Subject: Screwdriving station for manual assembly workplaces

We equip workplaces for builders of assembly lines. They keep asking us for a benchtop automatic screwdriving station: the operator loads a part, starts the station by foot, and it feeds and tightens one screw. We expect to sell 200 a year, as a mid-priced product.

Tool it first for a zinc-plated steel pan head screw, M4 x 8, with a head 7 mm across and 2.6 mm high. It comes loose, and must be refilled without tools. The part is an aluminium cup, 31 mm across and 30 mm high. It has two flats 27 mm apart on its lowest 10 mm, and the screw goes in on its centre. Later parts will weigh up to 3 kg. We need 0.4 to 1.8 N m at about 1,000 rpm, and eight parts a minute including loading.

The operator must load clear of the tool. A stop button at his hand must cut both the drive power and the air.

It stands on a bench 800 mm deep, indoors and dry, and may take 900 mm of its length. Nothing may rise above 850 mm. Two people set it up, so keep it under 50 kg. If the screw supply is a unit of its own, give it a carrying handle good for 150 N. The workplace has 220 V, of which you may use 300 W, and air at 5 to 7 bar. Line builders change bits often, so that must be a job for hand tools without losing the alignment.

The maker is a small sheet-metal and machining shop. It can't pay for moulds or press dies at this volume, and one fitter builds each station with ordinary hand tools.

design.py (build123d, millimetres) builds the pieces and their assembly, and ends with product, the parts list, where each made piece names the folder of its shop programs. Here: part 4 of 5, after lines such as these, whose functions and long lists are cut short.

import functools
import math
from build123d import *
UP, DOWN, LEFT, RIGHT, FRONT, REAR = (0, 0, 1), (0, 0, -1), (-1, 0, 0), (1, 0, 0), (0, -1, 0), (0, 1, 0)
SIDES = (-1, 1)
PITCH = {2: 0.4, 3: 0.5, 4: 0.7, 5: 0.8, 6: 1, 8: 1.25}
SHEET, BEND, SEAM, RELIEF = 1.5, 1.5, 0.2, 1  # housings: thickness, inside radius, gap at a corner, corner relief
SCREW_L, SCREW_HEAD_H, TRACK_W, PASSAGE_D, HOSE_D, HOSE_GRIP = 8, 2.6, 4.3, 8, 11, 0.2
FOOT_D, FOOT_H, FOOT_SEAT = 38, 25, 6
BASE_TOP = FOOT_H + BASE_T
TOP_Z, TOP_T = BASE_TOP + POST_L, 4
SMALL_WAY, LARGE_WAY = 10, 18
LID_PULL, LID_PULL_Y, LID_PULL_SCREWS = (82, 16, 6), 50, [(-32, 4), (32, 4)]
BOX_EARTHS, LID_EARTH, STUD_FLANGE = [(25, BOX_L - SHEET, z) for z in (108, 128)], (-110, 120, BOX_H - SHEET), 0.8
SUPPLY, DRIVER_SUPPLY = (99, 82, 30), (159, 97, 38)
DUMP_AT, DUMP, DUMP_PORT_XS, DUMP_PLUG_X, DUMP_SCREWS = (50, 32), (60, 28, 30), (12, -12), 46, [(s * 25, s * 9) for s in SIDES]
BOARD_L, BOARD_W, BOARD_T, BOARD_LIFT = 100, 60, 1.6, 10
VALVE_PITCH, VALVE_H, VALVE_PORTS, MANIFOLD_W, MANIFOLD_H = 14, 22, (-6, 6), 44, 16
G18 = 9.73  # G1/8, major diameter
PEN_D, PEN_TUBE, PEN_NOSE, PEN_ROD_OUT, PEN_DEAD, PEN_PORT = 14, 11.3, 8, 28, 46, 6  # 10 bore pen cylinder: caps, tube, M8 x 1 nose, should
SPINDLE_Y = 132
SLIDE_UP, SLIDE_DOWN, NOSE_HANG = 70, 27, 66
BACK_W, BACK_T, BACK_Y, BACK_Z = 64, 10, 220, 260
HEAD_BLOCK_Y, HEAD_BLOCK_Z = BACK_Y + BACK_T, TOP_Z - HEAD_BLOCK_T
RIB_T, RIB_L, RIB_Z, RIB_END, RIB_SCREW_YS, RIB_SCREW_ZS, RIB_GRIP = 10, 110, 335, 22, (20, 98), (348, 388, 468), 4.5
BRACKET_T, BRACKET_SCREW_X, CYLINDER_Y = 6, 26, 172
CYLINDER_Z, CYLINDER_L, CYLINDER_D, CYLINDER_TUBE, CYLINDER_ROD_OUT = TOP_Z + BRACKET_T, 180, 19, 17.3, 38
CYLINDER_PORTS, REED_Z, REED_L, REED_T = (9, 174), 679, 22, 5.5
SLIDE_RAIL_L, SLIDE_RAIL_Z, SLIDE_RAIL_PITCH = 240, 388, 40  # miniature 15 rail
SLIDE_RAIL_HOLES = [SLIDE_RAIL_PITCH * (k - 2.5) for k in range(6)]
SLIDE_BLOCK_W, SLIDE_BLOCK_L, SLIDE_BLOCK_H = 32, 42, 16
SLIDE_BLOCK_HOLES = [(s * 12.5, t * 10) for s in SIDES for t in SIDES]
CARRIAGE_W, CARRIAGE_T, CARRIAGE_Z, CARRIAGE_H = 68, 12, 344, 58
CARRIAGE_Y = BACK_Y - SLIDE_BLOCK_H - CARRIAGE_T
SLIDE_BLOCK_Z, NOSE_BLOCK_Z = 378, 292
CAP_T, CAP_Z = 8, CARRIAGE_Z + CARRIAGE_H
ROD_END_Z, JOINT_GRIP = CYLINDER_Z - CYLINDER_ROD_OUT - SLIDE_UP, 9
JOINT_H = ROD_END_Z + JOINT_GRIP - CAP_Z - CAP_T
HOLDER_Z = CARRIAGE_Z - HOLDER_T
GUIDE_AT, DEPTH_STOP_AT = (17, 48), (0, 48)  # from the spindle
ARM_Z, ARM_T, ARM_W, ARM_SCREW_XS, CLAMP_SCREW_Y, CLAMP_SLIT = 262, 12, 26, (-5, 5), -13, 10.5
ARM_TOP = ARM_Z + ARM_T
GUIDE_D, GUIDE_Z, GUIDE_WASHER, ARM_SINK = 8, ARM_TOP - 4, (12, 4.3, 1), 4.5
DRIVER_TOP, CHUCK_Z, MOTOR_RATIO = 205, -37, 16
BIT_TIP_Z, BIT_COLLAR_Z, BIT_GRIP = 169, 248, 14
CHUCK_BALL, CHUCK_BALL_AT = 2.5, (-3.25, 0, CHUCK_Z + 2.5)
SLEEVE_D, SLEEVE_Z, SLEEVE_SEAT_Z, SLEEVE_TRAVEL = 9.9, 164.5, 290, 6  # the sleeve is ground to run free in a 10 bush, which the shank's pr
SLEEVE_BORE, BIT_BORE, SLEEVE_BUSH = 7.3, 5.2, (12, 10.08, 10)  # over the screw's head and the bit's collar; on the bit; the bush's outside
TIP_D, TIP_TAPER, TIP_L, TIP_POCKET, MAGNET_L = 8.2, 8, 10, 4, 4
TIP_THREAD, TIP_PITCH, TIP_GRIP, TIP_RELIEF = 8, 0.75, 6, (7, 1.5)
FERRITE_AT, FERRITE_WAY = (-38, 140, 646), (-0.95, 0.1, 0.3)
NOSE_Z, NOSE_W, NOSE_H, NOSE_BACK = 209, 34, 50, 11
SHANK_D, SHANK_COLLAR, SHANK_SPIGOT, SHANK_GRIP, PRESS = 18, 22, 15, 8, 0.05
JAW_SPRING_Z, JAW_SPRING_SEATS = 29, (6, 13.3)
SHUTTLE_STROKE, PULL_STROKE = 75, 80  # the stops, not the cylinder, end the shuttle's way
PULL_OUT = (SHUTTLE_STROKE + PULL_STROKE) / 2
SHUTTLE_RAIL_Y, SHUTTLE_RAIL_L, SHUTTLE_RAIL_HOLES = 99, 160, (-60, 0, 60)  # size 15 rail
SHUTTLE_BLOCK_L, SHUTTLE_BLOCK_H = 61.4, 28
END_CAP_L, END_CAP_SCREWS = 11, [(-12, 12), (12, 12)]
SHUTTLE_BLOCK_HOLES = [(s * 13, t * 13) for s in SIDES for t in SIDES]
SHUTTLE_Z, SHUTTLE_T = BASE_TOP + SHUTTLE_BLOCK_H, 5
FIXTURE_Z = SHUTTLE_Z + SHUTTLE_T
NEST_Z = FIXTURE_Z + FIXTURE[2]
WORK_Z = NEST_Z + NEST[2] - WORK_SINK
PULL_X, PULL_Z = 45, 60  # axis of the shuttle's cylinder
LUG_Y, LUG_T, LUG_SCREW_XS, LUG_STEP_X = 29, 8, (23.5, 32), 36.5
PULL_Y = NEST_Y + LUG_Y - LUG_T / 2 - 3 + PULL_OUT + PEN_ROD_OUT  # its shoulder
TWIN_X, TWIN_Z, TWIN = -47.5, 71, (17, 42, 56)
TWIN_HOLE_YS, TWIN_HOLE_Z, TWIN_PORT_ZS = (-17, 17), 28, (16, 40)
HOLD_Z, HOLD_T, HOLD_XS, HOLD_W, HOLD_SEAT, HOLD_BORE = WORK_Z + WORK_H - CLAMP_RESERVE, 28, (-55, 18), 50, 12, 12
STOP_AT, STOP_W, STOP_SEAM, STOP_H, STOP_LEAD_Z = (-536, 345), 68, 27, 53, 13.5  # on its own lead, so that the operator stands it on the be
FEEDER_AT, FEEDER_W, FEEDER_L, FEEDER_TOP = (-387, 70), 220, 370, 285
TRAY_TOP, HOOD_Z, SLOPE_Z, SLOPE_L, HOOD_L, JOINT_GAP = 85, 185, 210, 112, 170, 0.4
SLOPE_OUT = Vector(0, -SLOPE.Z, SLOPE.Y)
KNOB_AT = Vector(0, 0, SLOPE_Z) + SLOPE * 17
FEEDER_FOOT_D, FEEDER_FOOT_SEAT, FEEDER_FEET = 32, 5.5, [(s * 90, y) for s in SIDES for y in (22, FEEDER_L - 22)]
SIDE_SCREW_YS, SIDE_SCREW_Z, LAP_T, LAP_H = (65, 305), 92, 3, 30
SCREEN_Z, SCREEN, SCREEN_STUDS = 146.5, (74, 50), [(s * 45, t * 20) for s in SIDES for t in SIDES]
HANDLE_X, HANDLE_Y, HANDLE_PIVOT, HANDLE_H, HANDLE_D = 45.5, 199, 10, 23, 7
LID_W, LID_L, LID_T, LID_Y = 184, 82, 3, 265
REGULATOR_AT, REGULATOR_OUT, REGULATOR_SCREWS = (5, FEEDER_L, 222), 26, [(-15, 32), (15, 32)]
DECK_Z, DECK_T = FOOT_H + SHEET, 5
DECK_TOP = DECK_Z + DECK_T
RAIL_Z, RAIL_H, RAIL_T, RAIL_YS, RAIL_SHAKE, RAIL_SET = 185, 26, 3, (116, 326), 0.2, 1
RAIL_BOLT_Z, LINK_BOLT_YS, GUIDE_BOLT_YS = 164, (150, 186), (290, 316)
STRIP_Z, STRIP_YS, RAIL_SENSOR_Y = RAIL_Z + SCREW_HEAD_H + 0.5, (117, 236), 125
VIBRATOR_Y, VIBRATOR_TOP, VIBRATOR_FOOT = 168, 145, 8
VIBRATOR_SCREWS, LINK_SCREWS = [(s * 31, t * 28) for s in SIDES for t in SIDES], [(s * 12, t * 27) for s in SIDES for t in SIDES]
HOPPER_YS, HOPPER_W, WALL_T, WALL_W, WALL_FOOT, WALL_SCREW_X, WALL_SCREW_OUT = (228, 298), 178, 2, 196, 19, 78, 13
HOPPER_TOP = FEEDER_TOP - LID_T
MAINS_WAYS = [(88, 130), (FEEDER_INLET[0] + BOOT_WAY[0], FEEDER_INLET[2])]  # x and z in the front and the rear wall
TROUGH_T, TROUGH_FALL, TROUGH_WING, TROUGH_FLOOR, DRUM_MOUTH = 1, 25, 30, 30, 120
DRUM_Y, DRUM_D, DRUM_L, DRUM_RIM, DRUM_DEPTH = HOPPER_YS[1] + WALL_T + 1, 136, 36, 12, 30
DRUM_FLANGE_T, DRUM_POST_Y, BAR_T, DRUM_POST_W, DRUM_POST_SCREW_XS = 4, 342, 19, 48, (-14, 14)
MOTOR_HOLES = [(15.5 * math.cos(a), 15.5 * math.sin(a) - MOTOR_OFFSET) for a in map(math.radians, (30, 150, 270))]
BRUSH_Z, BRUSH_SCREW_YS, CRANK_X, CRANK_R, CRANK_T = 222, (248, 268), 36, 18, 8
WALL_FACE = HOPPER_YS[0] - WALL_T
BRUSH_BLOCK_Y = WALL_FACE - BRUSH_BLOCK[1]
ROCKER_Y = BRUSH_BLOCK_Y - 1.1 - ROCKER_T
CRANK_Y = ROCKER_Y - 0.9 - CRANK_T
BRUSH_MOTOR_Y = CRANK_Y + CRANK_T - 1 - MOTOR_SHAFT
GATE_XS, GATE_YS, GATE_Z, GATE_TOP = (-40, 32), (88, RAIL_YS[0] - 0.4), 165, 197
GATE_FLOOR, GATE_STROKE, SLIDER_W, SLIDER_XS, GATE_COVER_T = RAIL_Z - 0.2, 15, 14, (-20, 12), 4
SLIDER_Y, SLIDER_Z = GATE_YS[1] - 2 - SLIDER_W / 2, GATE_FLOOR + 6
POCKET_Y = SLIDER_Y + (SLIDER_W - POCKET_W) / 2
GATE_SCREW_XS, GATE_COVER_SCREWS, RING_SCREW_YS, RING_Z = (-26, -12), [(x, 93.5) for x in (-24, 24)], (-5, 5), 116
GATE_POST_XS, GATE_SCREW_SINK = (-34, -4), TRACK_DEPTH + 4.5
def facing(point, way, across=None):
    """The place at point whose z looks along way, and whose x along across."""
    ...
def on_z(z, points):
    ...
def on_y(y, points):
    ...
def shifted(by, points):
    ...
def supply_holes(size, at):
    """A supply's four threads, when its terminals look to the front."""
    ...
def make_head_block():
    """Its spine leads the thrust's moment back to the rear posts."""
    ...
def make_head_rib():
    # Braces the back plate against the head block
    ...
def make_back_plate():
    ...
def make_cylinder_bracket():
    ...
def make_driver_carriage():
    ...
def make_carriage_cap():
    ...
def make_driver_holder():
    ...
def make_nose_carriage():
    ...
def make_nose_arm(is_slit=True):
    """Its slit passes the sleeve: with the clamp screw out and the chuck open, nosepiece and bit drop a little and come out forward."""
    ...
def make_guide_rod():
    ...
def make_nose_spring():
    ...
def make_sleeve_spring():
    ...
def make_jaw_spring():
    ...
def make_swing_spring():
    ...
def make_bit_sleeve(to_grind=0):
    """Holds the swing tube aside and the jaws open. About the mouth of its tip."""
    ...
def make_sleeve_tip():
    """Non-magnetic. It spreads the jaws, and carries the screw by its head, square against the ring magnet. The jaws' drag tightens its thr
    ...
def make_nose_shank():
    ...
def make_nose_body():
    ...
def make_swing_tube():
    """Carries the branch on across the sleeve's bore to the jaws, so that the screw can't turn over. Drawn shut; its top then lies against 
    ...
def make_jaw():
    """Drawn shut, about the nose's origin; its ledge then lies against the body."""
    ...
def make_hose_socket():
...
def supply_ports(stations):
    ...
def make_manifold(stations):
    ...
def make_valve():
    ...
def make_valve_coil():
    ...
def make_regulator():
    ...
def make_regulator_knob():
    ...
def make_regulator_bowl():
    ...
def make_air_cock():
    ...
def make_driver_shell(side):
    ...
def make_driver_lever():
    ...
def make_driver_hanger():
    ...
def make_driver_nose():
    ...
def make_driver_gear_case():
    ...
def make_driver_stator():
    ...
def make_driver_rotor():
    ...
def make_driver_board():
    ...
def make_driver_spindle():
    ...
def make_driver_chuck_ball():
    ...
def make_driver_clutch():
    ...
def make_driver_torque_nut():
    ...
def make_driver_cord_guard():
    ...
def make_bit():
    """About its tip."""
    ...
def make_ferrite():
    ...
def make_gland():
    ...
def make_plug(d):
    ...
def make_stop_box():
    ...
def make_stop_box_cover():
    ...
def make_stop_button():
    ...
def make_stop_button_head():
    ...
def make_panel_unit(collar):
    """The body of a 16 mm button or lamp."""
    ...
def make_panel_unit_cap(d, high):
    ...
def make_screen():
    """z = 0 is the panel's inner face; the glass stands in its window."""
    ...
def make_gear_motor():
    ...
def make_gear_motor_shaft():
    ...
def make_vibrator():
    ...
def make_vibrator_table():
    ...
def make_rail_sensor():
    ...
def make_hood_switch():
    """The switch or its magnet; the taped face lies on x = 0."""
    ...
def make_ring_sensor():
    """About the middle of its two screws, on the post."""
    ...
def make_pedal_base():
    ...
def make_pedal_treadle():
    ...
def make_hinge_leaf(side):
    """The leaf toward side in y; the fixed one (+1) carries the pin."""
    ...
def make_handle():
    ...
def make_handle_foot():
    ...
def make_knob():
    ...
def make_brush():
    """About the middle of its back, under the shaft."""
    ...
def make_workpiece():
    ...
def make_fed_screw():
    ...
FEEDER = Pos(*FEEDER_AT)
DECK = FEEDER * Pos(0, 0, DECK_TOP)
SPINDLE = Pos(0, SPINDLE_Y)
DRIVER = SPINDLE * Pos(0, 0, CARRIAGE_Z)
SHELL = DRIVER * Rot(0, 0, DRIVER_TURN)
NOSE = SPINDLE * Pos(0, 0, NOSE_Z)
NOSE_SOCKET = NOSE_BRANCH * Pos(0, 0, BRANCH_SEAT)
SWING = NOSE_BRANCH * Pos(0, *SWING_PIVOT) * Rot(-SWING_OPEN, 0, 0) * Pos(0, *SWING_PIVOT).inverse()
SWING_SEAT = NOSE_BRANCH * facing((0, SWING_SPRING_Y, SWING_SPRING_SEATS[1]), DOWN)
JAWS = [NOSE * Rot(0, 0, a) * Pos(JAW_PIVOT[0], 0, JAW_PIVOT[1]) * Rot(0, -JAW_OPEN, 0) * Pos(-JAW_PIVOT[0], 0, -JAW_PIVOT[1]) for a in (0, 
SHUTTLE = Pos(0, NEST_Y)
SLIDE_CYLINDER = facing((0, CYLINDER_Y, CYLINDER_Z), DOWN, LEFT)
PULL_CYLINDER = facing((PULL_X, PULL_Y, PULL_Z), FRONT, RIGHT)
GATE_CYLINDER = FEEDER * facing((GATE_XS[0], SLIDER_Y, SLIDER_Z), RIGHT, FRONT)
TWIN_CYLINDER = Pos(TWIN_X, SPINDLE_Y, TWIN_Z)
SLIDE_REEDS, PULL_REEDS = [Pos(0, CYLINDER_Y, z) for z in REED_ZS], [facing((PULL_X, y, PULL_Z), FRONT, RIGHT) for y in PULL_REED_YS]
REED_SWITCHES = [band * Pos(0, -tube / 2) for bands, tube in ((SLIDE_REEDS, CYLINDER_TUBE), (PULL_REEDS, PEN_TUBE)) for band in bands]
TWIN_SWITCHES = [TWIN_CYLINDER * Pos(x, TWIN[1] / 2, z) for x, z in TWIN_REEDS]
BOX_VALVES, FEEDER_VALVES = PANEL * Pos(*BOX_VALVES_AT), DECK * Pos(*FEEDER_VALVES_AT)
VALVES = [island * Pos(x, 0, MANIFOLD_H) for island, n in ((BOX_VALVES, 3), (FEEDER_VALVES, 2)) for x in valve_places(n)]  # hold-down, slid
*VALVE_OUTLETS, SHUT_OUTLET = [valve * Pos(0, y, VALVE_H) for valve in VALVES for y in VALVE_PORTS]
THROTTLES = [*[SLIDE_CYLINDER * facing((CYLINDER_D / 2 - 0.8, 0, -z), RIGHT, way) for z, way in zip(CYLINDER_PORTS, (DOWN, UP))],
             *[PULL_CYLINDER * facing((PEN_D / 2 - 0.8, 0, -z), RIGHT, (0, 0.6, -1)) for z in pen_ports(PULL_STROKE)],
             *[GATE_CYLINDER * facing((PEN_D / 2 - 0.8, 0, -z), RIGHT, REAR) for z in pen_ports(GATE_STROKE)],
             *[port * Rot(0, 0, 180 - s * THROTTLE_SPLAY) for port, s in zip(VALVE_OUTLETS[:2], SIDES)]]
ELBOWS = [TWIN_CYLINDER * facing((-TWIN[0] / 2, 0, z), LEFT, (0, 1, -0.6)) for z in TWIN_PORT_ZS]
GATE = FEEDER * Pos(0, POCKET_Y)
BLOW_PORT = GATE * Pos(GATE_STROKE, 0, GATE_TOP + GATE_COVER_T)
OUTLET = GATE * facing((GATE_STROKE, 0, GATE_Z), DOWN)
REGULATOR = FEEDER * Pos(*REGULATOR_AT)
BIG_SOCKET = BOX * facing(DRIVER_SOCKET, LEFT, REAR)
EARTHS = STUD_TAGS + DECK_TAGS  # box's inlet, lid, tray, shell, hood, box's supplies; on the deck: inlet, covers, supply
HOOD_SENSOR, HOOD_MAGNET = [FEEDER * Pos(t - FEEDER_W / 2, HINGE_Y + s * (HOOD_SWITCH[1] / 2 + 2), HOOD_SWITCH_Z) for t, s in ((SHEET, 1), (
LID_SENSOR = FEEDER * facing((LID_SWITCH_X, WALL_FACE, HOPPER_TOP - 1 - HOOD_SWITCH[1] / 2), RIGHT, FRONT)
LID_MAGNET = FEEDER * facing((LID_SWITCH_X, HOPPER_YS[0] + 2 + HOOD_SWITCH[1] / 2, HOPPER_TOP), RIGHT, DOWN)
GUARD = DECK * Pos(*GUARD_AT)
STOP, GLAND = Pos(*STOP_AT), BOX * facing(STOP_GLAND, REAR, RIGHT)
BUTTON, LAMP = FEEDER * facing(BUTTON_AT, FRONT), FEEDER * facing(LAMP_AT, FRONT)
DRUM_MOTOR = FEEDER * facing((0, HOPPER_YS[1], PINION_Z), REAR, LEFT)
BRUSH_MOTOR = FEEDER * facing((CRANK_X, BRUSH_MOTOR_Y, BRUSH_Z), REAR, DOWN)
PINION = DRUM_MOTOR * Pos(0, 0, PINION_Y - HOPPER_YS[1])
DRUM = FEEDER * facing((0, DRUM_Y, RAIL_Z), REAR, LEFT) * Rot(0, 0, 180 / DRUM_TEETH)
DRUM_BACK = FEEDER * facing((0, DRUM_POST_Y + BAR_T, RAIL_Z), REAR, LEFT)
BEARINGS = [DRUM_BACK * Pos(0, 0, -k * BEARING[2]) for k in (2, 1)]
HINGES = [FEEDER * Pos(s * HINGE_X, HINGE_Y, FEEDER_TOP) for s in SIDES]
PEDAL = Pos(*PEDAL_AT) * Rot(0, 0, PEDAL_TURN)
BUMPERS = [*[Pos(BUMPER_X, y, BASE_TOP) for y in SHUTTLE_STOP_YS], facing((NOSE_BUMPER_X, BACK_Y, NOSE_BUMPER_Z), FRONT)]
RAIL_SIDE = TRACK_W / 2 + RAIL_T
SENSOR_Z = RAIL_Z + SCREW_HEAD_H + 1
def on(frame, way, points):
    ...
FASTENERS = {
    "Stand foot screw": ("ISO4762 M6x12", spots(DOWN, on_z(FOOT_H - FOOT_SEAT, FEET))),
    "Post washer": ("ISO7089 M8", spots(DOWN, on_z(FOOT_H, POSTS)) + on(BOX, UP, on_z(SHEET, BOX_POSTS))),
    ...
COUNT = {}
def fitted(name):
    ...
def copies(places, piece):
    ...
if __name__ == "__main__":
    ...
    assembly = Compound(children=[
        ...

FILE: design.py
        BIG_SOCKET * panel_nut(18, 16, 2, 0),  # Driver socket nut-1
        BIG_SOCKET * make_plug(16),  # Driver plug-1
        GLAND * make_gland(),  # Gland-1
        GLAND * panel_nut(17, 12, 4, -SHEET - 4),  # Gland nut-1
        # head
        Pos(0, HEAD_BLOCK_Y, HEAD_BLOCK_Z) * make_head_block(),  # Head block-1
        Pos(0, HEAD_BLOCK_Y, RIB_Z) * make_head_rib(),  # Head rib-1
        Pos(0, BACK_Y, BACK_Z) * make_back_plate(),  # Back plate-1
        Pos(0, CYLINDER_Y, TOP_Z) * make_cylinder_bracket(),  # Cylinder bracket-1
        SLIDE_CYLINDER * make_slide_cylinder(),  # Slide cylinder-1
        SLIDE_CYLINDER * Pos(0, 0, SLIDE_UP) * make_slide_rod(),  # Slide rod-1
        *copies(THROTTLES, make_throttle()),  # Throttle
        *copies(THROTTLES, make_throttle_banjo()),  # Throttle banjo
        *copies(REED_SWITCHES, make_reed_switch()),  # Reed switch
        *copies(SLIDE_REEDS, make_reed_band(CYLINDER_TUBE)),  # Reed band
        facing((0, BACK_Y, SLIDE_RAIL_Z), FRONT, RIGHT) * make_rail(SLIDE_RAIL_L, 10, 12.6, SLIDE_RAIL_HOLES, 3.5, 6, 4.5),  # Slide rail-1
        *copies([facing((0, BACK_Y, z), FRONT, RIGHT) for z in (SLIDE_BLOCK_Z, NOSE_BLOCK_Z)], make_slide_block()),  # Slide block
        *copies(BUMPERS, make_bumper()),  # Bumper
        Pos(0, CARRIAGE_Y, CARRIAGE_Z) * make_driver_carriage(),  # Driver carriage-1
        Pos(0, CYLINDER_Y, CAP_Z) * make_carriage_cap(),  # Carriage cap-1
        Pos(0, CYLINDER_Y, CAP_Z + CAP_T) * make_floating_joint(),  # Floating joint-1
        SPINDLE * Pos(0, 0, HOLDER_Z) * make_driver_holder(),  # Driver holder-1
        SPINDLE * Pos(*DEPTH_STOP_AT, ARM_TOP + SLIDE_DOWN) * make_depth_stop(),  # Depth stop-1
        # driver
        DRIVER * make_driver_nose(),  # Driver nose-1
        SHELL * make_driver_shell(1),  # Driver right shell-1
        SHELL * make_driver_shell(-1),  # Driver left shell-1
        SHELL * make_driver_lever(),  # Driver lever-1
        SHELL * make_driver_hanger(),  # Driver hanger-1
        DRIVER * ring(20, 7.2, 8, DRIVER_TOP),  # Driver cord ring-1
        DRIVER * Pos(0, 0, DRIVER_TOP) * make_driver_cord_guard(),  # Driver cord guard-1
        DRIVER * make_driver_board(),  # Driver board-1
        DRIVER * make_driver_stator(),  # Driver stator-1
        DRIVER * make_driver_rotor(),  # Driver rotor-1
        DRIVER * make_driver_gear_case(),  # Driver gear case-1
        *copies([DRIVER * Pos(0, 0, z) for z in (-22, 43)], ring(12, 8.04, 3.5)),  # Driver bearing
        DRIVER * make_driver_clutch(),  # Driver clutch-1
        DRIVER * ring(22, 16, 50, -12),  # Driver torque coil-1
        DRIVER * make_driver_torque_nut(),  # Driver torque nut-1
        DRIVER * make_driver_spindle(),  # Driver spindle-1
        DRIVER * Pos(*CHUCK_BALL_AT) * make_driver_chuck_ball(),  # Driver chuck ball-1
        DRIVER * ring(14, 9.02, 8, CHUCK_Z),  # Driver chuck collar-1
        facing(FERRITE_AT, FERRITE_WAY) * make_ferrite(),  # Ferrite-1
        SPINDLE * Pos(0, 0, BIT_TIP_Z) * make_bit(),  # Bit-1
        SPINDLE * Pos(0, 0, SLEEVE_Z) * make_bit_sleeve(),  # Bit sleeve-1
        SPINDLE * Pos(0, 0, SLEEVE_Z) * make_sleeve_tip(),  # Sleeve tip-1
        SPINDLE * Pos(0, 0, SLEEVE_Z + TIP_POCKET) * ring(SLEEVE_BORE - 0.1, BIT_BORE, MAGNET_L),  # Sleeve magnet-1
        SPINDLE * Pos(0, 0, SLEEVE_SEAT_Z) * make_sleeve_spring(),  # Sleeve spring-1
        # nose
        Pos(0, CARRIAGE_Y, ARM_TOP) * make_nose_carriage(),  # Nose carriage-1
        SPINDLE * Pos(0, 0, ARM_Z) * make_nose_arm(),  # Nose arm-1
        SPINDLE * Pos(*GUIDE_AT, GUIDE_Z) * make_guide_rod(),  # Guide rod-1
        DRIVER * Pos(*GUIDE_AT, NOSE_HANG) * ring(*GUIDE_WASHER),  # Guide washer-1
        SPINDLE * Pos(*GUIDE_AT, GUIDE_Z) * make_nose_spring(),  # Nose spring-1
        NOSE * Pos(0, 0, NOSE_H) * make_nose_shank(),  # Nose shank-1
        NOSE * make_nose_body(),  # Nose body-1
        NOSE * Pos(0, 0, NOSE_H - SHANK_GRIP + 1) * ring(*SLEEVE_BUSH),  # Nose bush-1
        SWING * make_swing_tube(),  # Swing tube-1
        SWING_SEAT * make_swing_spring(),  # Swing spring-1
        *copies([NOSE_SOCKET, OUTLET], make_hose_socket()),  # Hose socket
        *copies(JAWS, make_jaw()),  # Jaw
        *copies([NOSE * facing((s * JAW_SPRING_SEATS[0], 0, JAW_SPRING_Z), (s, 0, 0)) for s in (1, -1)], make_jaw_spring()),  # Jaw spring
        # shuttle and hold-down
        Pos(0, SHUTTLE_RAIL_Y, BASE_TOP) * make_rail(SHUTTLE_RAIL_L, 15, 11, SHUTTLE_RAIL_HOLES, 4.5, 7.5, 5.3),  # Shuttle rail-1
        SHUTTLE * Pos(0, 0, BASE_TOP) * make_shuttle_block(),  # Shuttle block-1
        SHUTTLE * Pos(0, 0, BASE_TOP) * Rot(0, 0, 180) * make_shuttle_block_cap(),  # Front end cap-1
        SHUTTLE * Pos(0, 0, BASE_TOP) * make_shuttle_block_cap(),  # Rear end cap-1
        SHUTTLE * Pos(0, 0, SHUTTLE_Z) * make_shuttle_plate(),  # Shuttle plate-1
        SHUTTLE * Pos(PULL_X, LUG_Y, PULL_Z) * make_shuttle_lug(),  # Shuttle lug-1
        SHUTTLE * Pos(0, 0, FIXTURE_Z) * make_fixture_plate(),  # Fixture plate-1
        SHUTTLE * Pos(0, 0, NEST_Z) * make_nest(),  # Nest-1
        SHUTTLE * Pos(0, 0, WORK_Z) * make_workpiece(),  # Workpiece-1
        Pos(PULL_X, PULL_Y, BASE_TOP) * make_shuttle_cylinder_foot(),  # Shuttle cylinder foot-1
        PULL_CYLINDER * make_pen_cylinder(PULL_STROKE),  # Shuttle cylinder-1
        PULL_CYLINDER * Pos(0, 0, PULL_OUT) * make_pen_rod(PULL_STROKE),  # Shuttle rod-1
        *copies(PULL_REEDS, make_reed_band(PEN_TUBE)),  # Small reed band
        Pos(TWIN_X, SPINDLE_Y, BASE_TOP) * make_clamp_upright(),  # Clamp upright-1
        TWIN_CYLINDER * make_twin_cylinder(),  # Twin cylinder-1
        TWIN_CYLINDER * make_twin_rods(),  # Twin rods-1
        *copies(TWIN_SWITCHES, make_twin_switch()),  # Twin switch
        *copies(ELBOWS, make_elbow()),  # Elbow
        SPINDLE * Pos(0, 0, HOLD_Z) * make_hold_down(),  # Hold down-1
        # pedal and emergency stop
        PEDAL * make_pedal_base(),  # Pedal base-1
        PEDAL * make_pedal_treadle(),  # Pedal treadle-1
        STOP * make_stop_box(),  # Stop box-1
        STOP * make_stop_box_cover(),  # Stop box cover-1
        STOP * Pos(0, 0, STOP_H) * make_stop_button(),  # Stop button-1
        STOP * Pos(0, 0, STOP_H) * make_stop_button_head(),  # Stop button head-1
        # feeder housing
        FEEDER * Pos(0, 0, FOOT_H) * make_feeder_tray(),  # Feeder tray-1
        *copies([FEEDER * Pos(x, y, FOOT_H) for x, y in FEEDER_FEET], make_foot(FEEDER_FOOT_D, 5, FEEDER_FOOT_SEAT)),  # Feeder foot
        *copies([FEEDER * Pos(x, FEEDER_L / 2, TRAY_TOP) for x in (SHEET - FEEDER_W / 2, FEEDER_W / 2 - SHEET - LAP_T)], make_lap_strip()),  # Lap strip
        FEEDER * Pos(0, 0, TRAY_TOP) * make_feeder_shell(),  # Feeder shell-1
        FEEDER * Pos(-FEEDER_W / 2, 0, TRAY_TOP) * make_shell_side(),  # Shell side-1
        *copies([FEEDER * Pos(s * (FEEDER_W / 2 - SHEET), FEEDER_L - SHEET, TRAY_TOP) * Rot(0, 0, a) for s, a in zip(SIDES, (90, 0))], make_corner_angle()),  # Corner angle
        FEEDER * Pos(0, 0, FEEDER_TOP - SHEET) * make_handle_bar(),  # Handle bar-1
        FEEDER * Pos(0, 0, TRAY_TOP) * make_screen_panel(),  # Screen panel-1
        *copies(on(FEEDER, REAR, on_y(SHEET, shifted((0, SCREEN_Z), SCREEN_STUDS))), make_weld_stud(3, 4.5)),  # Screen stud
        FEEDER * facing((0, SHEET, SCREEN_Z), FRONT, RIGHT) * make_screen(),  # Screen-1
        FEEDER * Pos(0, 0, HOOD_Z) * make_feeder_hood(),  # Feeder hood-1
        HOOD_SENSOR * make_hood_switch(),  # Hood switch-1
        HOOD_MAGNET * make_hood_switch(),  # Hood magnet-1
        *copies(HINGES, make_hinge_leaf(1)),  # Fixed leaf
        *copies(HINGES, make_hinge_leaf(-1)),  # Moving leaf
        FEEDER * facing(KNOB_AT, SLOPE_OUT) * make_knob(),  # Knob-1

        FEEDER * Pos(0, HANDLE_Y, FEEDER_TOP + HANDLE_PIVOT) * make_handle(),  # Handle-1
        *copies([FEEDER * Pos(s * HANDLE_X, HANDLE_Y, FEEDER_TOP) for s in SIDES], make_handle_foot()),  # Handle foot
        FEEDER * Pos(0, LID_Y, HOPPER_TOP) * make_hopper_lid(),  # Hopper lid-1
        LID_SENSOR * make_hood_switch(),  # Lid switch-1
        LID_MAGNET * make_hood_switch(),  # Lid magnet-1
        BUTTON * make_panel_unit(18),  # Feed button-1
        BUTTON * make_panel_unit_cap(15, 12),  # Feed button cap-1
        LAMP * make_panel_unit(20),  # Alarm lamp-1
        LAMP * make_panel_unit_cap(18, 16),  # Alarm lens-1
        *copies([BUTTON, LAMP], panel_nut(19, 16, 3, -SHEET - 3)),  # Panel nut
        REGULATOR * make_regulator(),  # Regulator-1
        REGULATOR * Pos(0, REGULATOR_OUT) * make_regulator_knob(),  # Regulator knob-1
        REGULATOR * Pos(0, REGULATOR_OUT) * make_regulator_bowl(),  # Regulator bowl-1
        REGULATOR * facing((-20, REGULATOR_OUT, 0), LEFT, REAR) * make_air_cock(),  # Air cock-1
        # inside the feeder
        FEEDER * Pos(0, 0, DECK_Z) * make_feeder_deck(),  # Feeder deck-1
        GUARD * make_terminal_guard(),  # Terminal guard-1
        SHUT_OUTLET * make_port_plug(),  # Port plug-1
        FEEDER_VALVES * make_manifold(2),  # Feeder manifold-1
        *copies(VALVES[3:], make_valve()),  # Feeder valve
        *copies(VALVES[3:], make_valve_coil()),  # Feeder valve coil
        DECK * Pos(0, HOPPER_YS[0]) * make_hopper_front(),  # Hopper front-1
        DECK * Pos(0, HOPPER_YS[1]) * make_hopper_rear(),  # Hopper rear-1
        *copies(on(FEEDER, FRONT, [(x, y, z) for (x, z), y in zip(MAINS_WAYS, (WALL_FACE, HOPPER_YS[1]))]), make_grommet(SMALL_WAY, WALL_T)),  # Wall grommet
        FEEDER * Pos(0, HOPPER_YS[1], RAIL_Z - DRUM_MOUTH / 2) * make_hopper_trough(),  # Hopper trough-1
        *copies([DRUM_MOTOR, BRUSH_MOTOR], make_gear_motor()),  # Gear motor
        *copies([DRUM_MOTOR, BRUSH_MOTOR], make_gear_motor_shaft()),  # Gear motor shaft
        PINION * make_pinion(),  # Pinion-1
        DRUM * make_drum(),  # Drum-1
        DRUM * Pos(0, 0, DRUM_L) * make_drum_shaft(),  # Drum shaft-1
        DECK * Pos(0, DRUM_POST_Y) * make_drum_post(),  # Drum post-1
        *copies(BEARINGS, make_bearing_ring(False)),  # Bearing outer
        *copies(BEARINGS, make_bearing_ring(True)),  # Bearing inner
        DRUM_BACK * ring(15, 5.3, 1.2),  # Drum washer-1
        DECK * Pos(0, VIBRATOR_Y) * make_vibrator(),  # Vibrator-1
        DECK * Pos(0, VIBRATOR_Y) * make_vibrator_table(),  # Vibrator table-1
        FEEDER * Pos(0, VIBRATOR_Y, VIBRATOR_TOP) * make_rail_link(),  # Rail link-1
        *copies([FEEDER * Pos(s * (TRACK_W + RAIL_T) / 2, RAIL_YS[0], RAIL_Z) for s in SIDES], make_rail_plate()),  # Rail plate
        *copies(on(FEEDER, RIGHT, [(RAIL_SIDE, y, RAIL_BOLT_Z) for y in LINK_BOLT_YS] + [(-TRACK_W / 2, y, RAIL_BOLT_Z) for y in GUIDE_BOLT_YS]), make_rail_spacer()),  # Rail spacer
        *copies([FEEDER * Pos(0, sum(GUIDE_BOLT_YS) / 2, RAIL_BOLT_Z) * Rot(0, 0, a) * Pos(RAIL_SIDE, 0) for a in (180, 0)], make_lead_in_guide()),  # Lead in guide
        FEEDER * Pos(0, STRIP_YS[0], STRIP_Z) * make_head_strip(),  # Head strip-1
        *copies([FEEDER * Pos(0, RAIL_YS[0] + 4 + 7.2 * k, RAIL_Z) for k in range(12)], make_fed_screw()),  # Fed screw
        FEEDER * Pos(0, BRUSH_BLOCK_Y, BRUSH_Z) * make_brush_block(),  # Brush block-1
        *copies(on(FEEDER, FRONT, [(0, BRUSH_BLOCK_Y, BRUSH_Z)]) + on(FEEDER, REAR, [(0, WALL_FACE, BRUSH_Z)]), make_bush()),  # Bush
        FEEDER * facing((0, WALL_FACE + 1.1, BRUSH_Z), REAR, RIGHT) * make_brush_shaft(),  # Brush shaft-1
        FEEDER * Pos(0, sum(BRUSH_SCREW_YS) / 2, BRUSH_Z - 4) * make_brush(),  # Brush-1
        FEEDER * Pos(0, ROCKER_Y, BRUSH_Z) * make_rocker(),  # Rocker-1
        FEEDER * Pos(CRANK_X, CRANK_Y, BRUSH_Z) * make_crank(),  # Crank-1
        FEEDER * Pos(CRANK_X, BRUSH_MOTOR_Y, BRUSH_Z) * make_brush_motor_bracket(),  # Brush motor bracket-1
        DECK * Pos(0, SLIDER_Y) * make_escapement_post(),  # Escapement post-1
        GATE * Pos(0, 0, GATE_Z) * make_escapement_block(),  # Escapement block-1
        GATE * Pos(0, 0, GATE_FLOOR) * make_escapement_slider(),  # Escapement slider-1
        GATE * Pos(0, 0, GATE_TOP) * make_escapement_cover(),  # Escapement cover-1
        BLOW_PORT * make_throttle(),  # Blow throttle-1
        BLOW_PORT * make_throttle_banjo(),  # Blow banjo-1
        GATE_CYLINDER * make_pen_cylinder(GATE_STROKE),  # Escapement cylinder-1
        GATE_CYLINDER * make_pen_rod(GATE_STROKE),  # Escapement rod-1
        FEEDER * Pos(0, RAIL_SENSOR_Y, SENSOR_Z) * make_rail_sensor(),  # Rail sensor-1
        FEEDER * Pos(GATE_POST_XS[1], SLIDER_Y, RING_Z) * make_ring_sensor(),  # Ring sensor-1
        # screws, nuts and pins
        *fitted("Stand foot screw"),  # Stand foot screw
        *fitted("Post washer"),  # Post washer
        *fitted("Lower post screw"),  # Lower post screw
        *fitted("Upper post screw"),  # Upper post screw
        *fitted("Head nut"),  # Head nut
        *fitted("Head washer"),  # Head washer
        *fitted("Head bolt"),  # Head bolt
        *fitted("Panel standoff"),  # Panel standoff
        *fitted("Panel screw"),  # Panel screw
        *fitted("Lid screw"),  # Lid screw
        *fitted("Lid nut"),  # Lid nut
        *fitted("Pull screw"),  # Pull screw
        *fitted("Relay screw"),  # Relay screw
        *fitted("Dump valve screw"),  # Dump valve screw
        *fitted("Box supply screw"),  # Box supply screw
        *fitted("Manifold screw"),  # Manifold screw
        *fitted("Board screw"),  # Board screw
        *fitted("Inlet screw"),  # Inlet screw
        *fitted("Inlet nut"),  # Inlet nut
        *fitted("Earth nut"),  # Earth nut
        *fitted("Deck earth screw"),  # Deck earth screw
        *fitted("Guard screw"),  # Guard screw
        *fitted("Back plate screw"),  # Back plate screw
        *fitted("Rib screw"),  # Rib screw
        *fitted("Head dowel"),  # Head dowel
        *fitted("Bracket screw"),  # Bracket screw
        *fitted("Cylinder nut"),  # Cylinder nut
        *fitted("Rod nut"),  # Rod nut
        *fitted("Slide rail screw"),  # Slide rail screw
        *fitted("Carriage screw"),  # Carriage screw
        *fitted("Nose carriage screw"),  # Nose carriage screw
        *fitted("Cap screw"),  # Cap screw
        *fitted("Holder screw"),  # Holder screw
        *fitted("Flange screw"),  # Flange screw
        *fitted("Depth stop nut"),  # Depth stop nut
        *fitted("Guide screw"),  # Guide screw
        *fitted("Arm screw"),  # Arm screw
        *fitted("Nose clamp screw"),  # Nose clamp screw
        *fitted("Jaw pin"),  # Jaw pin
        *fitted("Swing pin"),  # Swing pin
        *fitted("Bumper screw"),  # Bumper screw
        *fitted("Shuttle rail screw"),  # Shuttle rail screw
        *fitted("End cap screw"),  # End cap screw
        *fitted("Shuttle screw"),  # Shuttle screw
        *fitted("Lug screw"),  # Lug screw
        *fitted("Lug nut"),  # Lug nut
        *fitted("Nest dowel"),  # Nest dowel
        *fitted("Nest screw"),  # Nest screw
        *fitted("Cylinder foot screw"),  # Cylinder foot screw
        *fitted("Pen cylinder nut"),  # Pen cylinder nut
        *fitted("Upright screw"),  # Upright screw
        *fitted("Twin cylinder screw"),  # Twin cylinder screw
        *fitted("Hold down screw"),  # Hold down screw
        *fitted("Feeder foot screw"),  # Feeder foot screw
        *fitted("Shell screw"),  # Shell screw
        *fitted("Hinge screw"),  # Hinge screw
        *fitted("Hinge nut"),  # Hinge nut
        *fitted("Handle screw"),  # Handle screw
        *fitted("Knob screw"),  # Knob screw
        *fitted("Regulator screw"),  # Regulator screw
        *fitted("Screen nut"),  # Screen nut
        *fitted("Deck supply screw"),  # Deck supply screw
        *fitted("Feeder post screw"),  # Feeder post screw
        *fitted("Vibrator screw"),  # Vibrator screw
        *fitted("Link screw"),  # Link screw
        *fitted("Hopper screw"),  # Hopper screw
        *fitted("Link bolt"),  # Link bolt
        *fitted("Guide bolt"),  # Guide bolt
        *fitted("Rail nut"),  # Rail nut
        *fitted("Motor screw"),  # Motor screw
        *fitted("Pinion set screw"),  # Pinion set screw
        *fitted("Drum screw"),  # Drum screw
        *fitted("Keeper washer"),  # Keeper washer
        *fitted("Keeper screw"),  # Keeper screw
        *fitted("Drum shaft screw"),  # Drum shaft screw
        *fitted("Brush block screw"),  # Brush block screw
        *fitted("Brush block nut"),  # Brush block nut
        *fitted("Brush screw"),  # Brush screw
        *fitted("Rocker set screw"),  # Rocker set screw
        *fitted("Crank set screw"),  # Crank set screw
        *fitted("Crank pin"),  # Crank pin
        *fitted("Motor bracket screw"),  # Motor bracket screw
        *fitted("Motor bracket nut"),  # Motor bracket nut
        *fitted("Escapement screw"),  # Escapement screw
        *fitted("Escapement cover screw"),  # Escapement cover screw
        *fitted("Slider nut"),  # Slider nut
        *fitted("Sensor nut"),  # Sensor nut
        *fitted("Ring sensor screw"),  # Ring sensor screw
    ])

    # ------------------------------------------------------------ product

    ALU, STEEL, SHEET_STEEL, STAINLESS, TURNING = "aluminium 6061-T6", "mild steel S235", "steel DC01", "stainless steel 304", "stainless steel 303"
    WHITE, CREAM, GREY, BLACK, BLUE = "#eef0f2 paint", "#dcddd3 paint", "#b4b5ae paint", "black plastic", "#5a80c4 plastic"

    def made(material, finish, *names):
        return {name: {"folder": name.lower().replace(" ", "_"), "material": material, "finish": finish} for name in names}

    def bought(what, material, finish, grams, *threads, **more):
        return {"bought": what, "material": material, "finish": finish, "grams": grams, **({"threads": list(threads)} if threads else {}), **more}

    def thread(male, d, start, way, length, pitch=None):
        return {"male": male, "d": d, "pitch": pitch or PITCH[d], "from": list(start), "to": [a + b * length for a, b in zip(start, way)]}

    def taps(d, points, way, length, pitch=None):
        return [thread(False, d, p, way, length, pitch) for p in points]

    def ports(cap_d, places):
        return taps(5, [(cap_d / 2 - 0.8, 0, -z) for z in places], LEFT, 3.7)

    def pen(name, stroke, grams):
        what = f"pen air cylinder 10 x {stroke}, double-acting, magnetic piston, 39 N at 5 bar"
        return {f"{name} cylinder": bought(what, "stainless steel and aluminium", "stainless steel", grams, thread(True, 8, (0, 0, 0), UP, PEN_NOSE, 1), *ports(PEN_D, pen_ports(stroke))),
                f"{name} rod": bought(what, "stainless steel", "chrome", grams / 3, thread(True, 4, (0, 0, PEN_ROD_OUT), DOWN, 15))}

    def island(name, stations):
        what = f"valve island, {stations} solenoid valves 5/2, spring return, 24 V 0.6 W, with silencers"
        return {f"{name} manifold": bought(what, "aluminium", "aluminium", 40 * stations, *taps(G18, [(x, 0, MANIFOLD_H) for x in supply_ports(stations)], DOWN, 7, 0.907)),
                f"{name} valve": bought(what, "aluminium", "aluminium", 25, *taps(5, [(0, y, VALVE_H) for y in VALVE_PORTS], DOWN, 4.5)),
                f"{name} valve coil": bought(what, "pa6 over copper", BLACK, 18)}

    def connector(name, d, pins):
        what = f"GX{d} aviation socket, {pins} pins, keyed, 5 A"
        return {f"{name} socket": bought(what, "zinc alloy", "nickel", d / 2, thread(True, d, (0, 0, -SHEET), UP, 8 + SHEET, 1)),
                f"{name} socket nut": bought(what, "brass", "nickel", 1, thread(False, d, (0, 0, 0), UP, 2, 1)),
                f"{name} plug": bought(f"GX{d} aviation plug, {pins} contacts, keyed, with cable clamp", "zinc alloy", "nickel", d, thread(False, d, (0, 0, 2.5), UP, 5.5, 1))}

    def supply(what, size, grams):
        return bought(what, "aluminium", "aluminium", grams, *taps(3, on_z(0, supply_holes(size, (0, 0))), UP, 4.5))

    DRIVER_UNIT = "electric screwdriver with brushless motor 30 V 90 W, planetary reducer 16:1 and ball clutch, 0.4 to 1.8 N m, 1000 rpm, flange mount with 30 mm pilot"
    SLIDE_UNIT = "round air cylinder 16 x 125, magnetic piston, 100 N at 5 bar"
    TWIN_UNIT = "twin-rod air cylinder 10 x 10, guided, 50 N at 5 bar, magnetic piston, with two reed contacts in its grooves"
    SLIDE_RAIL = "profile rail miniature 15, 240 long, with two standard carriages, 4.61 kN"
    SHUTTLE_RAIL = "profile rail and carriage 15, standard, 160 long, 11.4 kN"
    THROTTLE_UNIT, BLOW_UNIT = "banjo speed controller M5, 4 mm tube, meter-out", "banjo speed controller M5, 4 mm tube, meter-in"
    INLET_UNIT = "mains inlet module AC-14 with two-pole switch and 4 A fuse, IEC 60320 C14, screws 58 apart"
    STOP_UNIT = "latching mushroom stop switch in a bench box with gland, two NC contact blocks, 10 A"
    DUMP_UNIT = "soft-start and dump solenoid valve 3/2, G1/8, normally closed, 24 V 2 W, with silencer"
    GLAND_UNIT = "cable gland M12 x 1.5 with lock nut, for 3 to 6.5 mm"
    MOTOR_UNIT = "gear motor 37 mm, 24 V, 60 rpm, 0.5 N m"
    VIBRATOR_UNIT = "electromagnetic linear vibrator on leaf springs, 24 V 12 W, 50 Hz"
    REGULATOR_UNIT = "filter regulator G1/8 with gauge and bracket, 0.5 to 8 bar"
    PEDAL_UNIT = "foot switch, momentary, 10 A 250 V, 76 x 96, with return spring"
    HINGE_UNIT, HANDLE_UNIT = "butt hinge 26 x 32 x 1.2, stainless steel", "folding handle 91 mm with friction pivots, 20 kg"
    BUTTON_UNIT, LAMP_UNIT = "push button 16 mm, momentary, green, 3 A", "signal lamp with buzzer 16 mm, red, 24 V 0.5 W"
    PANEL_THREAD = thread(True, 16, (0, 0, 0), DOWN, 18, 1)

    pieces = {
        **made(STEEL, CREAM, "Base plate", "Top plate"),
        **made("steel C45", "chrome", "Post"),
        **made(SHEET_STEEL, GREY, "Electric box", "Box lid"),
        **made("FR4", "green", "Control board"),
        **made(ALU, "aluminium", "Head block", "Head rib", "Back plate", "Cylinder bracket", "Driver carriage", "Carriage cap", "Nose carriage", "Nose arm", "Shuttle lug", "Clamp upright", "Hold down",
               "Drum post", "Rail link", "Brush block", "Crank", "Escapement post", "Escapement cover", "Wiring panel"),
        **made(STEEL, "blackened steel", "Driver holder"),
        **made(STEEL, "zinc steel", "Shuttle plate", "Shuttle cylinder foot", "Feeder deck", "Brush motor bracket"),
        **made("alloy steel 42CrMo4", "blackened steel", "Bit sleeve"),
        **made("alloy steel 42CrMo4", "nickel", "Nose body", "Jaw", "Swing tube", "Escapement block"),
        **made("phosphor bronze", "bronze", "Escapement slider", "Rocker"),
        **made(TURNING, "stainless steel", "Nose shank", "Sleeve tip", "Guide rod", "Hose socket", "Rail spacer", "Brush shaft"),
        **made(STAINLESS, "stainless steel", "Hopper front", "Hopper rear", "Hopper trough", "Lead in guide", "Head strip"),
        **made("stainless steel 420", "stainless steel", "Rail plate"),
        **made("spring steel", "steel", "Nose spring", "Sleeve spring", "Jaw spring", "Swing spring"),
        **made("steel C45", "blackened steel", "Drum shaft", "Pinion"),
        **made("phenolic laminate", "#7a2e14 plastic", "Fixture plate", "Terminal guard"),
        **made("acetal (POM)", "#e6dfb4 plastic", "Nest", "Drum"),
        **made(SHEET_STEEL, WHITE, "Feeder tray", "Lap strip", "Feeder shell", "Shell side", "Corner angle", "Screen panel", "Feeder hood"),
        **made(STEEL, WHITE, "Handle bar"),
        **made("acrylic", "#a88a62 plastic", "Hopper lid"),
        **{name: {"bought": size} for name, (size, _) in FASTENERS.items()},
        "Bearing outer": {"bought": "BEARING 6001"},
        "Bearing inner": {"bought": "BEARING 6001"},
        "Drum washer": bought("large washer ISO 7093, M5", "steel", "zinc steel", 1.5),
        "Guide washer": bought("large washer ISO 7093, M4", "steel", "zinc steel", 0.8),
        "Earth washer": bought("serrated lock washer DIN 6798 A, M4", "spring steel", "zinc steel", 0.2),
        "Nose bush": bought("plain bush 10 x 12 x 10, plastic, dry running", "filled pa6", "dark grey plastic", 0.5),
        "Sleeve magnet": bought("neodymium ring magnet 7.2 x 5.2 x 4, N42, 1.5 N on a steel screw's head", "neodymium", "nickel", 0.6),
        "Lid pull": bought("low pull 82 x 16 x 6 with two M3 inserts", "abs", "light grey plastic", 7, *taps(3, on_z(0, LID_PULL_SCREWS), UP, LID_PULL[2] - 1)),
        "Stand foot": bought("rubber foot 38 x 25 with steel washer, screw hole M6, 36 kg", "rubber", "black rubber", 28),
        "Feeder foot": bought("rubber foot 32 x 25 with steel washer, screw hole M5, 25 kg", "rubber", "black rubber", 19),
        "Bumper": bought("urethane stop 10 x 15 with steel sleeve, counterbored for M4", "polyurethane", "#b89a3a plastic", 2),
        "Strap": bought("hook-and-loop cable strap, 16 wide", "fabric", BLACK, 1, flexible=True),
        "Long strap": bought("hook-and-loop cable strap, 16 wide, long", "fabric", BLACK, 1.2, flexible=True),
        "Small grommet": bought("push-in rubber grommet, hole 10, bore 7, panel 1.5", "rubber", "black rubber", 0.4, flexible=True),
        "Wall grommet": bought("push-in rubber grommet, hole 10, bore 7, panel 2", "rubber", "black rubber", 0.4, flexible=True),
        "Large grommet": bought("push-in rubber grommet, hole 18, bore 14, panel 5.5", "rubber", "black rubber", 1, flexible=True),
        "Bush": bought("flanged plain bush 6 x 8 x 6, flange 12, plastic", "filled pa6", "dark grey plastic", 0.3),
        "Board standoff": bought("male-female hexagon standoff M3 x 10 + 5, brass", "brass", "brass", 2, thread(True, 3, (0, 0, 0), DOWN, 5), thread(False, 3, (0, 0, BOARD_LIFT), DOWN, 6)),
        "Screen stud": bought("weld stud M3 x 10, steel", "mild steel", "steel", 0.6, thread(True, 3, (0, 0, STUD_FLANGE), UP, 10 - STUD_FLANGE)),
        "Earth stud": bought("earthing weld stud M4 x 10 with 8 mm contact flange, steel", "mild steel", "steel", 1.2, thread(True, 4, (0, 0, STUD_FLANGE), UP, 10 - STUD_FLANGE)),
        "Earth tag": bought("ring terminal M4, insulated, 1.5 mm2", "copper", "#d8c020 plastic", 0.8),
        "Power supply": supply("switching power supply in a metal case, 24 V 50 W, 2.2 A", SUPPLY, 230),
        "Driver supply": supply("switching power supply in a metal case, 30 V 150 W, 5 A, 10 A peak for 5 s", DRIVER_SUPPLY, 580),
        "Driver relay": bought("flange-mount power relay, coil 24 V 0.9 W, one NO contact 20 A at 30 V DC", "pbt", BLACK, 33),
        "Dump valve": bought(DUMP_UNIT, "aluminium", "aluminium", 120, *taps(G18, [(x, 0, DUMP[2]) for x in DUMP_PORT_XS], DOWN, 7, 0.907)),
        "Dump valve coil": bought(DUMP_UNIT, "pa6 over copper", BLACK, 45),
        **island("Box", 3), **island("Feeder", 2),
        "Tube fitting": bought("push-in pneumatic fitting M5, 4 mm tube, straight", "brass", "nickel", 4, thread(True, 5, (0, 0, 0), DOWN, 3.5)),
        "Supply fitting": bought("push-in pneumatic fitting G1/8, 6 mm tube, straight", "brass", "nickel", 12, thread(True, G18, (0, 0, 0), DOWN, 6, 0.907)),
        "Elbow": bought("miniature push-in elbow M5, 4 mm tube", "pbt and brass", BLACK, 3, thread(True, 5, (0, 0, 0), DOWN, 3.5)),
        "Throttle": bought(THROTTLE_UNIT, "brass", "nickel", 5, thread(True, 5, (0, 0, 0), DOWN, 3.5)),
        "Throttle banjo": bought(THROTTLE_UNIT, "pbt", BLACK, 2),
        "Blow throttle": bought(BLOW_UNIT, "brass", "nickel", 5, thread(True, 5, (0, 0, 0), DOWN, 3.5)),
        "Blow banjo": bought(BLOW_UNIT, "pbt", BLACK, 2),
        "Port plug": bought("pneumatic blanking plug M5 with captive gasket", "brass", "nickel", 1.5, thread(True, 5, (0, 0, 0), DOWN, 3.5)),
        **{name: bought("magnetic door contact 27 x 14 x 8, self-adhesive, 24 V 0.3 A", "abs", "white plastic", 4) for name in ("Hood switch", "Lid switch")},
        **{name: bought("magnet for a door contact, 27 x 14 x 8, self-adhesive", "abs", "white plastic", 6) for name in ("Hood magnet", "Lid magnet")},
        "Mains inlet": bought(INLET_UNIT, "pa6", BLACK, 28),
        "Mains rocker": bought(INLET_UNIT, "pc", "red plastic", 1.5),
        "Inlet boot": bought("insulating rubber boot 50 x 30 x 36 for a mains inlet", "rubber", "black rubber", 10, flexible=True),
        "Cable tie": bought("cable tie 3.6 x 200", "pa6", BLACK, 0.7, flexible=True),
        **connector("Signal", 12, 5), **connector("Driver", 16, 8),
        "Gland": bought(GLAND_UNIT, "pa6", BLACK, 4, thread(True, 12, (0, 0, 0), DOWN, 8, 1.5)),
        "Gland nut": bought(GLAND_UNIT, "pa6", BLACK, 1, thread(False, 12, (0, 0, -SHEET), DOWN, 4, 1.5)),
        "Stop box": bought(STOP_UNIT, "pc", "dark grey plastic", 100),
        "Stop box cover": bought(STOP_UNIT, "pc", "yellow plastic", 50),
        "Stop button": bought(STOP_UNIT, "pa6", BLACK, 14),
        "Stop button head": bought(STOP_UNIT, "pa6", "red plastic", 14),
        "Slide cylinder": bought(SLIDE_UNIT, "stainless steel and aluminium", "stainless steel", 100, thread(True, 16, (0, 0, 0), UP, 17, 1.5), *ports(CYLINDER_D, CYLINDER_PORTS)),
        "Slide rod": bought(SLIDE_UNIT, "stainless steel", "chrome", 50, thread(True, 6, (0, 0, CYLINDER_ROD_OUT), DOWN, 16)),
        "Reed switch": bought("reed switch for cylinders, 24 V 50 mA", "pbt", "light grey plastic", 1.5),
        "Reed band": bought("band clip for a reed switch on a 16 bore cylinder", "stainless steel", "stainless steel", 1.2, flexible=True),
        "Small reed band": bought("band clip for a reed switch on a 10 bore cylinder", "stainless steel", "stainless steel", 0.9, flexible=True),
        "Floating joint": bought("floating joint M6 for a 16 bore cylinder", "steel", "nickel", 25, thread(True, 6, (0, 0, 0), DOWN, 7.5), thread(False, 6, (0, 0, JOINT_H), DOWN, JOINT_GRIP + 1)),
        "Depth stop": bought("stop screw M5 x 52 with hexagon socket and urethane tip", "steel", "blackened steel", 7, thread(True, 5, (0, 0, 5), UP, 47)),
        "Slide rail": bought(SLIDE_RAIL, "bearing steel", "ground steel", 254),
        "Slide block": bought(SLIDE_RAIL, "bearing steel", "ground steel", 59, *taps(3, on_z(SLIDE_BLOCK_H, SLIDE_BLOCK_HOLES), DOWN, 4)),
        "Shuttle rail": bought(SHUTTLE_RAIL, "bearing steel", "ground steel", 232),
        "Shuttle block": bought(SHUTTLE_RAIL, "bearing steel", "ground steel", 160, *taps(4, on_z(SHUTTLE_BLOCK_H, SHUTTLE_BLOCK_HOLES), DOWN, 5.5),
                                *[t for s in SIDES for t in taps(3, on_y(s * (SHUTTLE_BLOCK_L / 2 - END_CAP_L), END_CAP_SCREWS), (0, -s, 0), 5)]),
        **{name: bought(SHUTTLE_RAIL, "pom", "#14247a plastic", 10) for name in ("Front end cap", "Rear end cap")},
        **pen("Shuttle", PULL_STROKE, 41), **pen("Escapement", GATE_STROKE, 21),
        "Twin cylinder": bought(TWIN_UNIT, "aluminium", "aluminium", 85, *taps(5, [(-TWIN[0] / 2, 0, z) for z in TWIN_PORT_ZS], RIGHT, 4)),
        "Twin rods": bought(TWIN_UNIT, "steel", "blackened steel", 55, *taps(3, [(0, y, HOLD_Z - TWIN_Z) for y in TWIN_HOLE_YS], DOWN, 6)),
        "Twin switch": bought(TWIN_UNIT, "pbt", BLACK, 0.8),
        **{name: bought(DRIVER_UNIT, material, finish, grams) for name, material, finish, grams in (
            ("Driver nose", "aluminium", BLACK, 60), ("Driver right shell", "abs", BLUE, 20), ("Driver left shell", "abs", BLUE, 20), ("Driver lever", "abs", BLACK, 3), ("Driver hanger", "steel", "chrome", 0.4),
            ("Driver cord ring", "brass", "nickel", 14), ("Driver cord guard", "pvc", BLACK, 6), ("Driver board", "fr4", "green plastic", 12), ("Driver stator", "steel and copper", "copper", 200),
            ("Driver rotor", "steel and magnets", "steel", 68), ("Driver gear case", "steel", "steel", 150), ("Driver bearing", "bearing steel", "ground steel", 1), ("Driver clutch", "steel", "ground steel", 7),
            ("Driver torque coil", "steel", "blackened steel", 35), ("Driver torque nut", "steel", "blackened steel", 45), ("Driver spindle", "steel", "blackened steel", 88),
            ("Driver chuck ball", "bearing steel", "ground steel", 0.06), ("Driver chuck collar", "steel", "blackened steel", 5.7))},
        "Ferrite": bought("ferrite sleeve for a 7 mm cable", "ferrite", BLACK, 25),
        "Bit": bought("cross bit PH2, magnetised, 152 long, with collar and 5 mm half-moon shank for a ball-lock chuck", "tool steel S2", "steel", 24),
        "Workpiece": bought("the customer's part, a ribbed cup", "aluminium", "aluminium", 50, prop=True),
        "Fed screw": bought("the customer's screw, pan head M4 x 8", "steel", "zinc steel", 1.4, prop=True),
        "Pedal base": bought(PEDAL_UNIT, "abs", "#4c5962 plastic", 130),
        "Pedal treadle": bought(PEDAL_UNIT, "abs", "#5d6c77 plastic", 35),
        "Screen": bought("serial touch screen 3.5 inch, 5 V 1 W", "glass and fr4", "#10141c plastic", 60),
        "Fixed leaf": bought(HINGE_UNIT, "stainless steel", "#55585a paint", 6),
        "Moving leaf": bought(HINGE_UNIT, "stainless steel", "#55585a paint", 5),
        "Knob": bought("ball knob 14 mm with neck, M4, black", "bakelite", BLACK, 3, thread(False, 4, (0, 0, 0), UP, 8)),
        "Handle": bought(HANDLE_UNIT, "steel", "chrome", 38),
        "Handle foot": bought(HANDLE_UNIT, "steel", "chrome", 10, thread(False, 4, (0, 0, 0), UP, 5.5)),
        "Feed button": bought(BUTTON_UNIT, "pa6", BLACK, 6, PANEL_THREAD),
        "Feed button cap": bought(BUTTON_UNIT, "pc", "#12805a plastic", 1),
        "Alarm lamp": bought(LAMP_UNIT, "pa6", BLACK, 7, PANEL_THREAD),
        "Alarm lens": bought(LAMP_UNIT, "pc", "#6a1020 plastic", 2),
        "Panel nut": bought("panel nut M16 x 1", "brass", "nickel", 2.5, thread(False, 16, (0, 0, -SHEET), DOWN, 3, 1)),
        "Regulator": bought(REGULATOR_UNIT, "aluminium", "aluminium", 240, *taps(4, on_y(0, REGULATOR_SCREWS), REAR, 4.5),
                            *[thread(False, G18, (s * 20, REGULATOR_OUT, 0), (-s, 0, 0), 8, 0.907) for s in SIDES],
                            thread(False, 6, (0, REGULATOR_OUT, 36), DOWN, 12), thread(False, 32, (0, REGULATOR_OUT, -20), UP, 7, 1.5)),
        "Regulator knob": bought(REGULATOR_UNIT, "pom", "#2446b4 plastic", 12, thread(True, 6, (0, 0, 36), DOWN, 10)),
        "Regulator bowl": bought(REGULATOR_UNIT, "pc", "clear", 25, thread(True, 32, (0, 0, -20), UP, 6, 1.5)),
        "Air cock": bought("hand shut-off valve G1/8, 8 mm push-in", "pbt and brass", BLACK, 25, thread(True, G18, (0, 0, 0), DOWN, 6, 0.907)),
        "Gear motor": bought(MOTOR_UNIT, "steel", "zinc steel", 158, *taps(3, on_z(0, MOTOR_HOLES), DOWN, 4.5)),
        "Gear motor shaft": bought(MOTOR_UNIT, "steel", "steel", 7),
        "Vibrator": bought(VIBRATOR_UNIT, "cast iron", "dark grey paint", 1950),
        "Vibrator table": bought(VIBRATOR_UNIT, "aluminium and steel", "aluminium", 220, *taps(4, on_z(VIBRATOR_TOP - DECK_TOP, LINK_SCREWS), DOWN, 8)),
        "Brush": bought("nylon strip brush 36 x 30 with two M3 inserts", "pa6", BLACK, 5, *taps(3, [(0, y - sum(BRUSH_SCREW_YS) / 2, 0) for y in BRUSH_SCREW_YS], DOWN, 5.5)),
        "Rail sensor": bought("inductive sensor M5 x 0.5, NPN, 24 V, 1.5 mm", "stainless steel", "stainless steel", 4, thread(True, 5, (0, 0, 0), UP, 26, 0.5)),
        "Ring sensor": bought("inductive ring sensor 12 mm, NPN, 24 V", "pbt", "yellow plastic", 20),
    }
    for name in ("Flange screw", "Nose carriage screw", "Shell screw", "Hinge screw", "Lid screw"):
        pieces[name]["finish"] = "zinc steel"
    pieces["Driver plug"]["finish"] = BLACK
    pieces["Bit sleeve"]["threads"] = taps(TIP_THREAD, [(0, 0, TIP_L)], UP, TIP_GRIP + 2, TIP_PITCH)
    pieces["Sleeve tip"]["threads"] = [thread(True, TIP_THREAD, (0, 0, TIP_L + TIP_GRIP), DOWN, TIP_GRIP - TIP_RELIEF[1], TIP_PITCH)]
    pieces["Escapement cover"]["threads"] = taps(5, [(GATE_STROKE, 0, 0)], UP, GATE_COVER_T) + taps(5, [(0, RAIL_SENSOR_Y - POCKET_Y, 0)], UP, GATE_COVER_T, 0.5)

    def named(*names):
        """Copies by name: "Post" is the first or all of a fastener, "Post 1-4" a run of them."""
        out = []
        for name in names:
            piece, _, run = name.rpartition(" ")
            first, _, last = run.partition("-")
            numbers = range(int(first), int(last or first) + 1) if first.isdigit() else range(1, COUNT.get(name, 1) + 1)
            out += [f"{piece if first.isdigit() else name}-{k}" for k in numbers]
        return out

    def spot(frame, x=0, y=0, z=0):
        return [round(v, 3) for v in (frame * Pos(x, y, z)).position]

    def pointing(frame, way=UP):
        return [round(v, 4) for v in (frame * Pos(*way)).position - frame.position]

    def put(way, travel, *names, **more):
        return {"put": named(*names), "from": list(way), "travel": travel, **more}

    def first(*names):
        return {"put": named(*names)}

    def driven(*names, travel=45):
        """Screws and nuts go in along their own axes."""
        ways = {}
        for copy in named(*names):
            piece, _, k = copy.rpartition("-")
            ways.setdefault(tuple(pointing(FASTENERS[piece][1][int(k) - 1])), []).append(copy)
        return [{"put": some, "from": list(way), "travel": travel} for way, some in ways.items()]

    def group(name, way, travel, *steps):
        return [{"group": name, "steps": list(steps)}, {"put": ["@" + name], "from": list(way), "travel": travel}]

    def throttles(way, *numbers):
        return [put(way, 20, f"Throttle {k}", f"Throttle banjo {k}") for k in numbers]

    def earthed(k):
        return [put(pointing(EARTHS[k - 1]), 15, f"Earth tag {k}"), *driven(f"Earth nut {k}", travel=15)]

    def socket(name, way, k=1):
        return [put([-v for v in way], 25, f"{name} socket {k}"), put(way, 20, f"{name} socket nut {k}"), put(way, 20, f"{name} plug {k}")]

    DRIVER_FIXED = ["Driver nose", "Driver right shell", "Driver left shell", "Driver lever", "Driver hanger", "Driver cord ring", "Driver cord guard", "Driver board", "Driver stator", "Driver gear case",
                    "Driver bearing 1-2", "Driver clutch", "Driver torque coil", "Driver torque nut"]
    DRIVER_TURNING, SHUTTLE_BLOCK = ["Driver spindle", "Driver chuck ball", "Driver chuck collar"], ["Shuttle block", "Front end cap", "Rear end cap"]
    bodies = {
        "frame": ["Base plate-1"],
        "shuttle": named(*SHUTTLE_BLOCK, "Shuttle plate", "Shuttle lug", "Fixture plate", "Nest", "Workpiece", "Shuttle rod", "End cap screw", "Shuttle screw", "Lug screw", "Lug nut", "Nest dowel", "Nest screw"),
        "hold-down": named("Twin rods", "Hold down", "Hold down screw"),
        "slide": named("Slide block 1", "Driver carriage", "Carriage cap", "Floating joint", "Slide rod", "Rod nut", "Driver holder", "Depth stop", "Depth stop nut", "Carriage screw", "Cap screw", "Holder screw",
                       "Head dowel 7-8", "Flange screw", "Ferrite", *DRIVER_FIXED),
        "spindle": named(*DRIVER_TURNING, "Bit", "Sleeve spring"),
        "rotor": named("Driver rotor"),
        "sleeve": named("Bit sleeve", "Sleeve tip", "Sleeve magnet"),
        "nose": named("Slide block 2", "Nose carriage", "Nose arm", "Head dowel 5-6", "Guide rod", "Guide washer", "Guide screw", "Nose spring", "Nose shank", "Nose bush", "Nose body", "Hose socket 1",
                      "Jaw spring 1-2", "Jaw pin", "Swing spring", "Swing pin", "Nose carriage screw", "Arm screw", "Nose clamp screw"),
        "swing tube": named("Swing tube"),
        "right jaw": named("Jaw 1"),
        "left jaw": named("Jaw 2"),
        "drum": named("Drum", "Drum shaft", "Bearing inner 1-2", "Drum washer", "Drum screw", "Drum shaft screw"),
        "pinion": named("Gear motor shaft 1", "Pinion", "Pinion set screw"),
        "crank": named("Gear motor shaft 2", "Crank", "Crank pin", "Crank set screw"),
        "brush": named("Brush shaft", "Brush", "Rocker", "Rocker set screw", "Brush screw"),
        "feed rail": named("Vibrator table", "Rail link", "Rail plate 1-2", "Rail spacer 1-4", "Lead in guide 1-2", "Head strip", "Fed screw 1-12", "Link screw", "Link bolt", "Guide bolt", "Rail nut"),
        "escapement": named("Escapement slider", "Escapement rod", "Slider nut"),
        "hood": named("Feeder hood", "Moving leaf 1-2", "Hinge screw 5-8", "Hinge nut", "Knob", "Knob screw", "Hood magnet", "Earth stud 5", "Earth tag 5", "Earth nut 5"),
        "handle": named("Handle"),
        "treadle": named("Pedal treadle"),
    }

    def joint(name, kind, parent, at, axis, span=None, **more):
        return {"name": name, "type": kind, "on": parent, "moves": name, "at": at, "axis": list(axis), **({"range": span} if span else {}), **more}
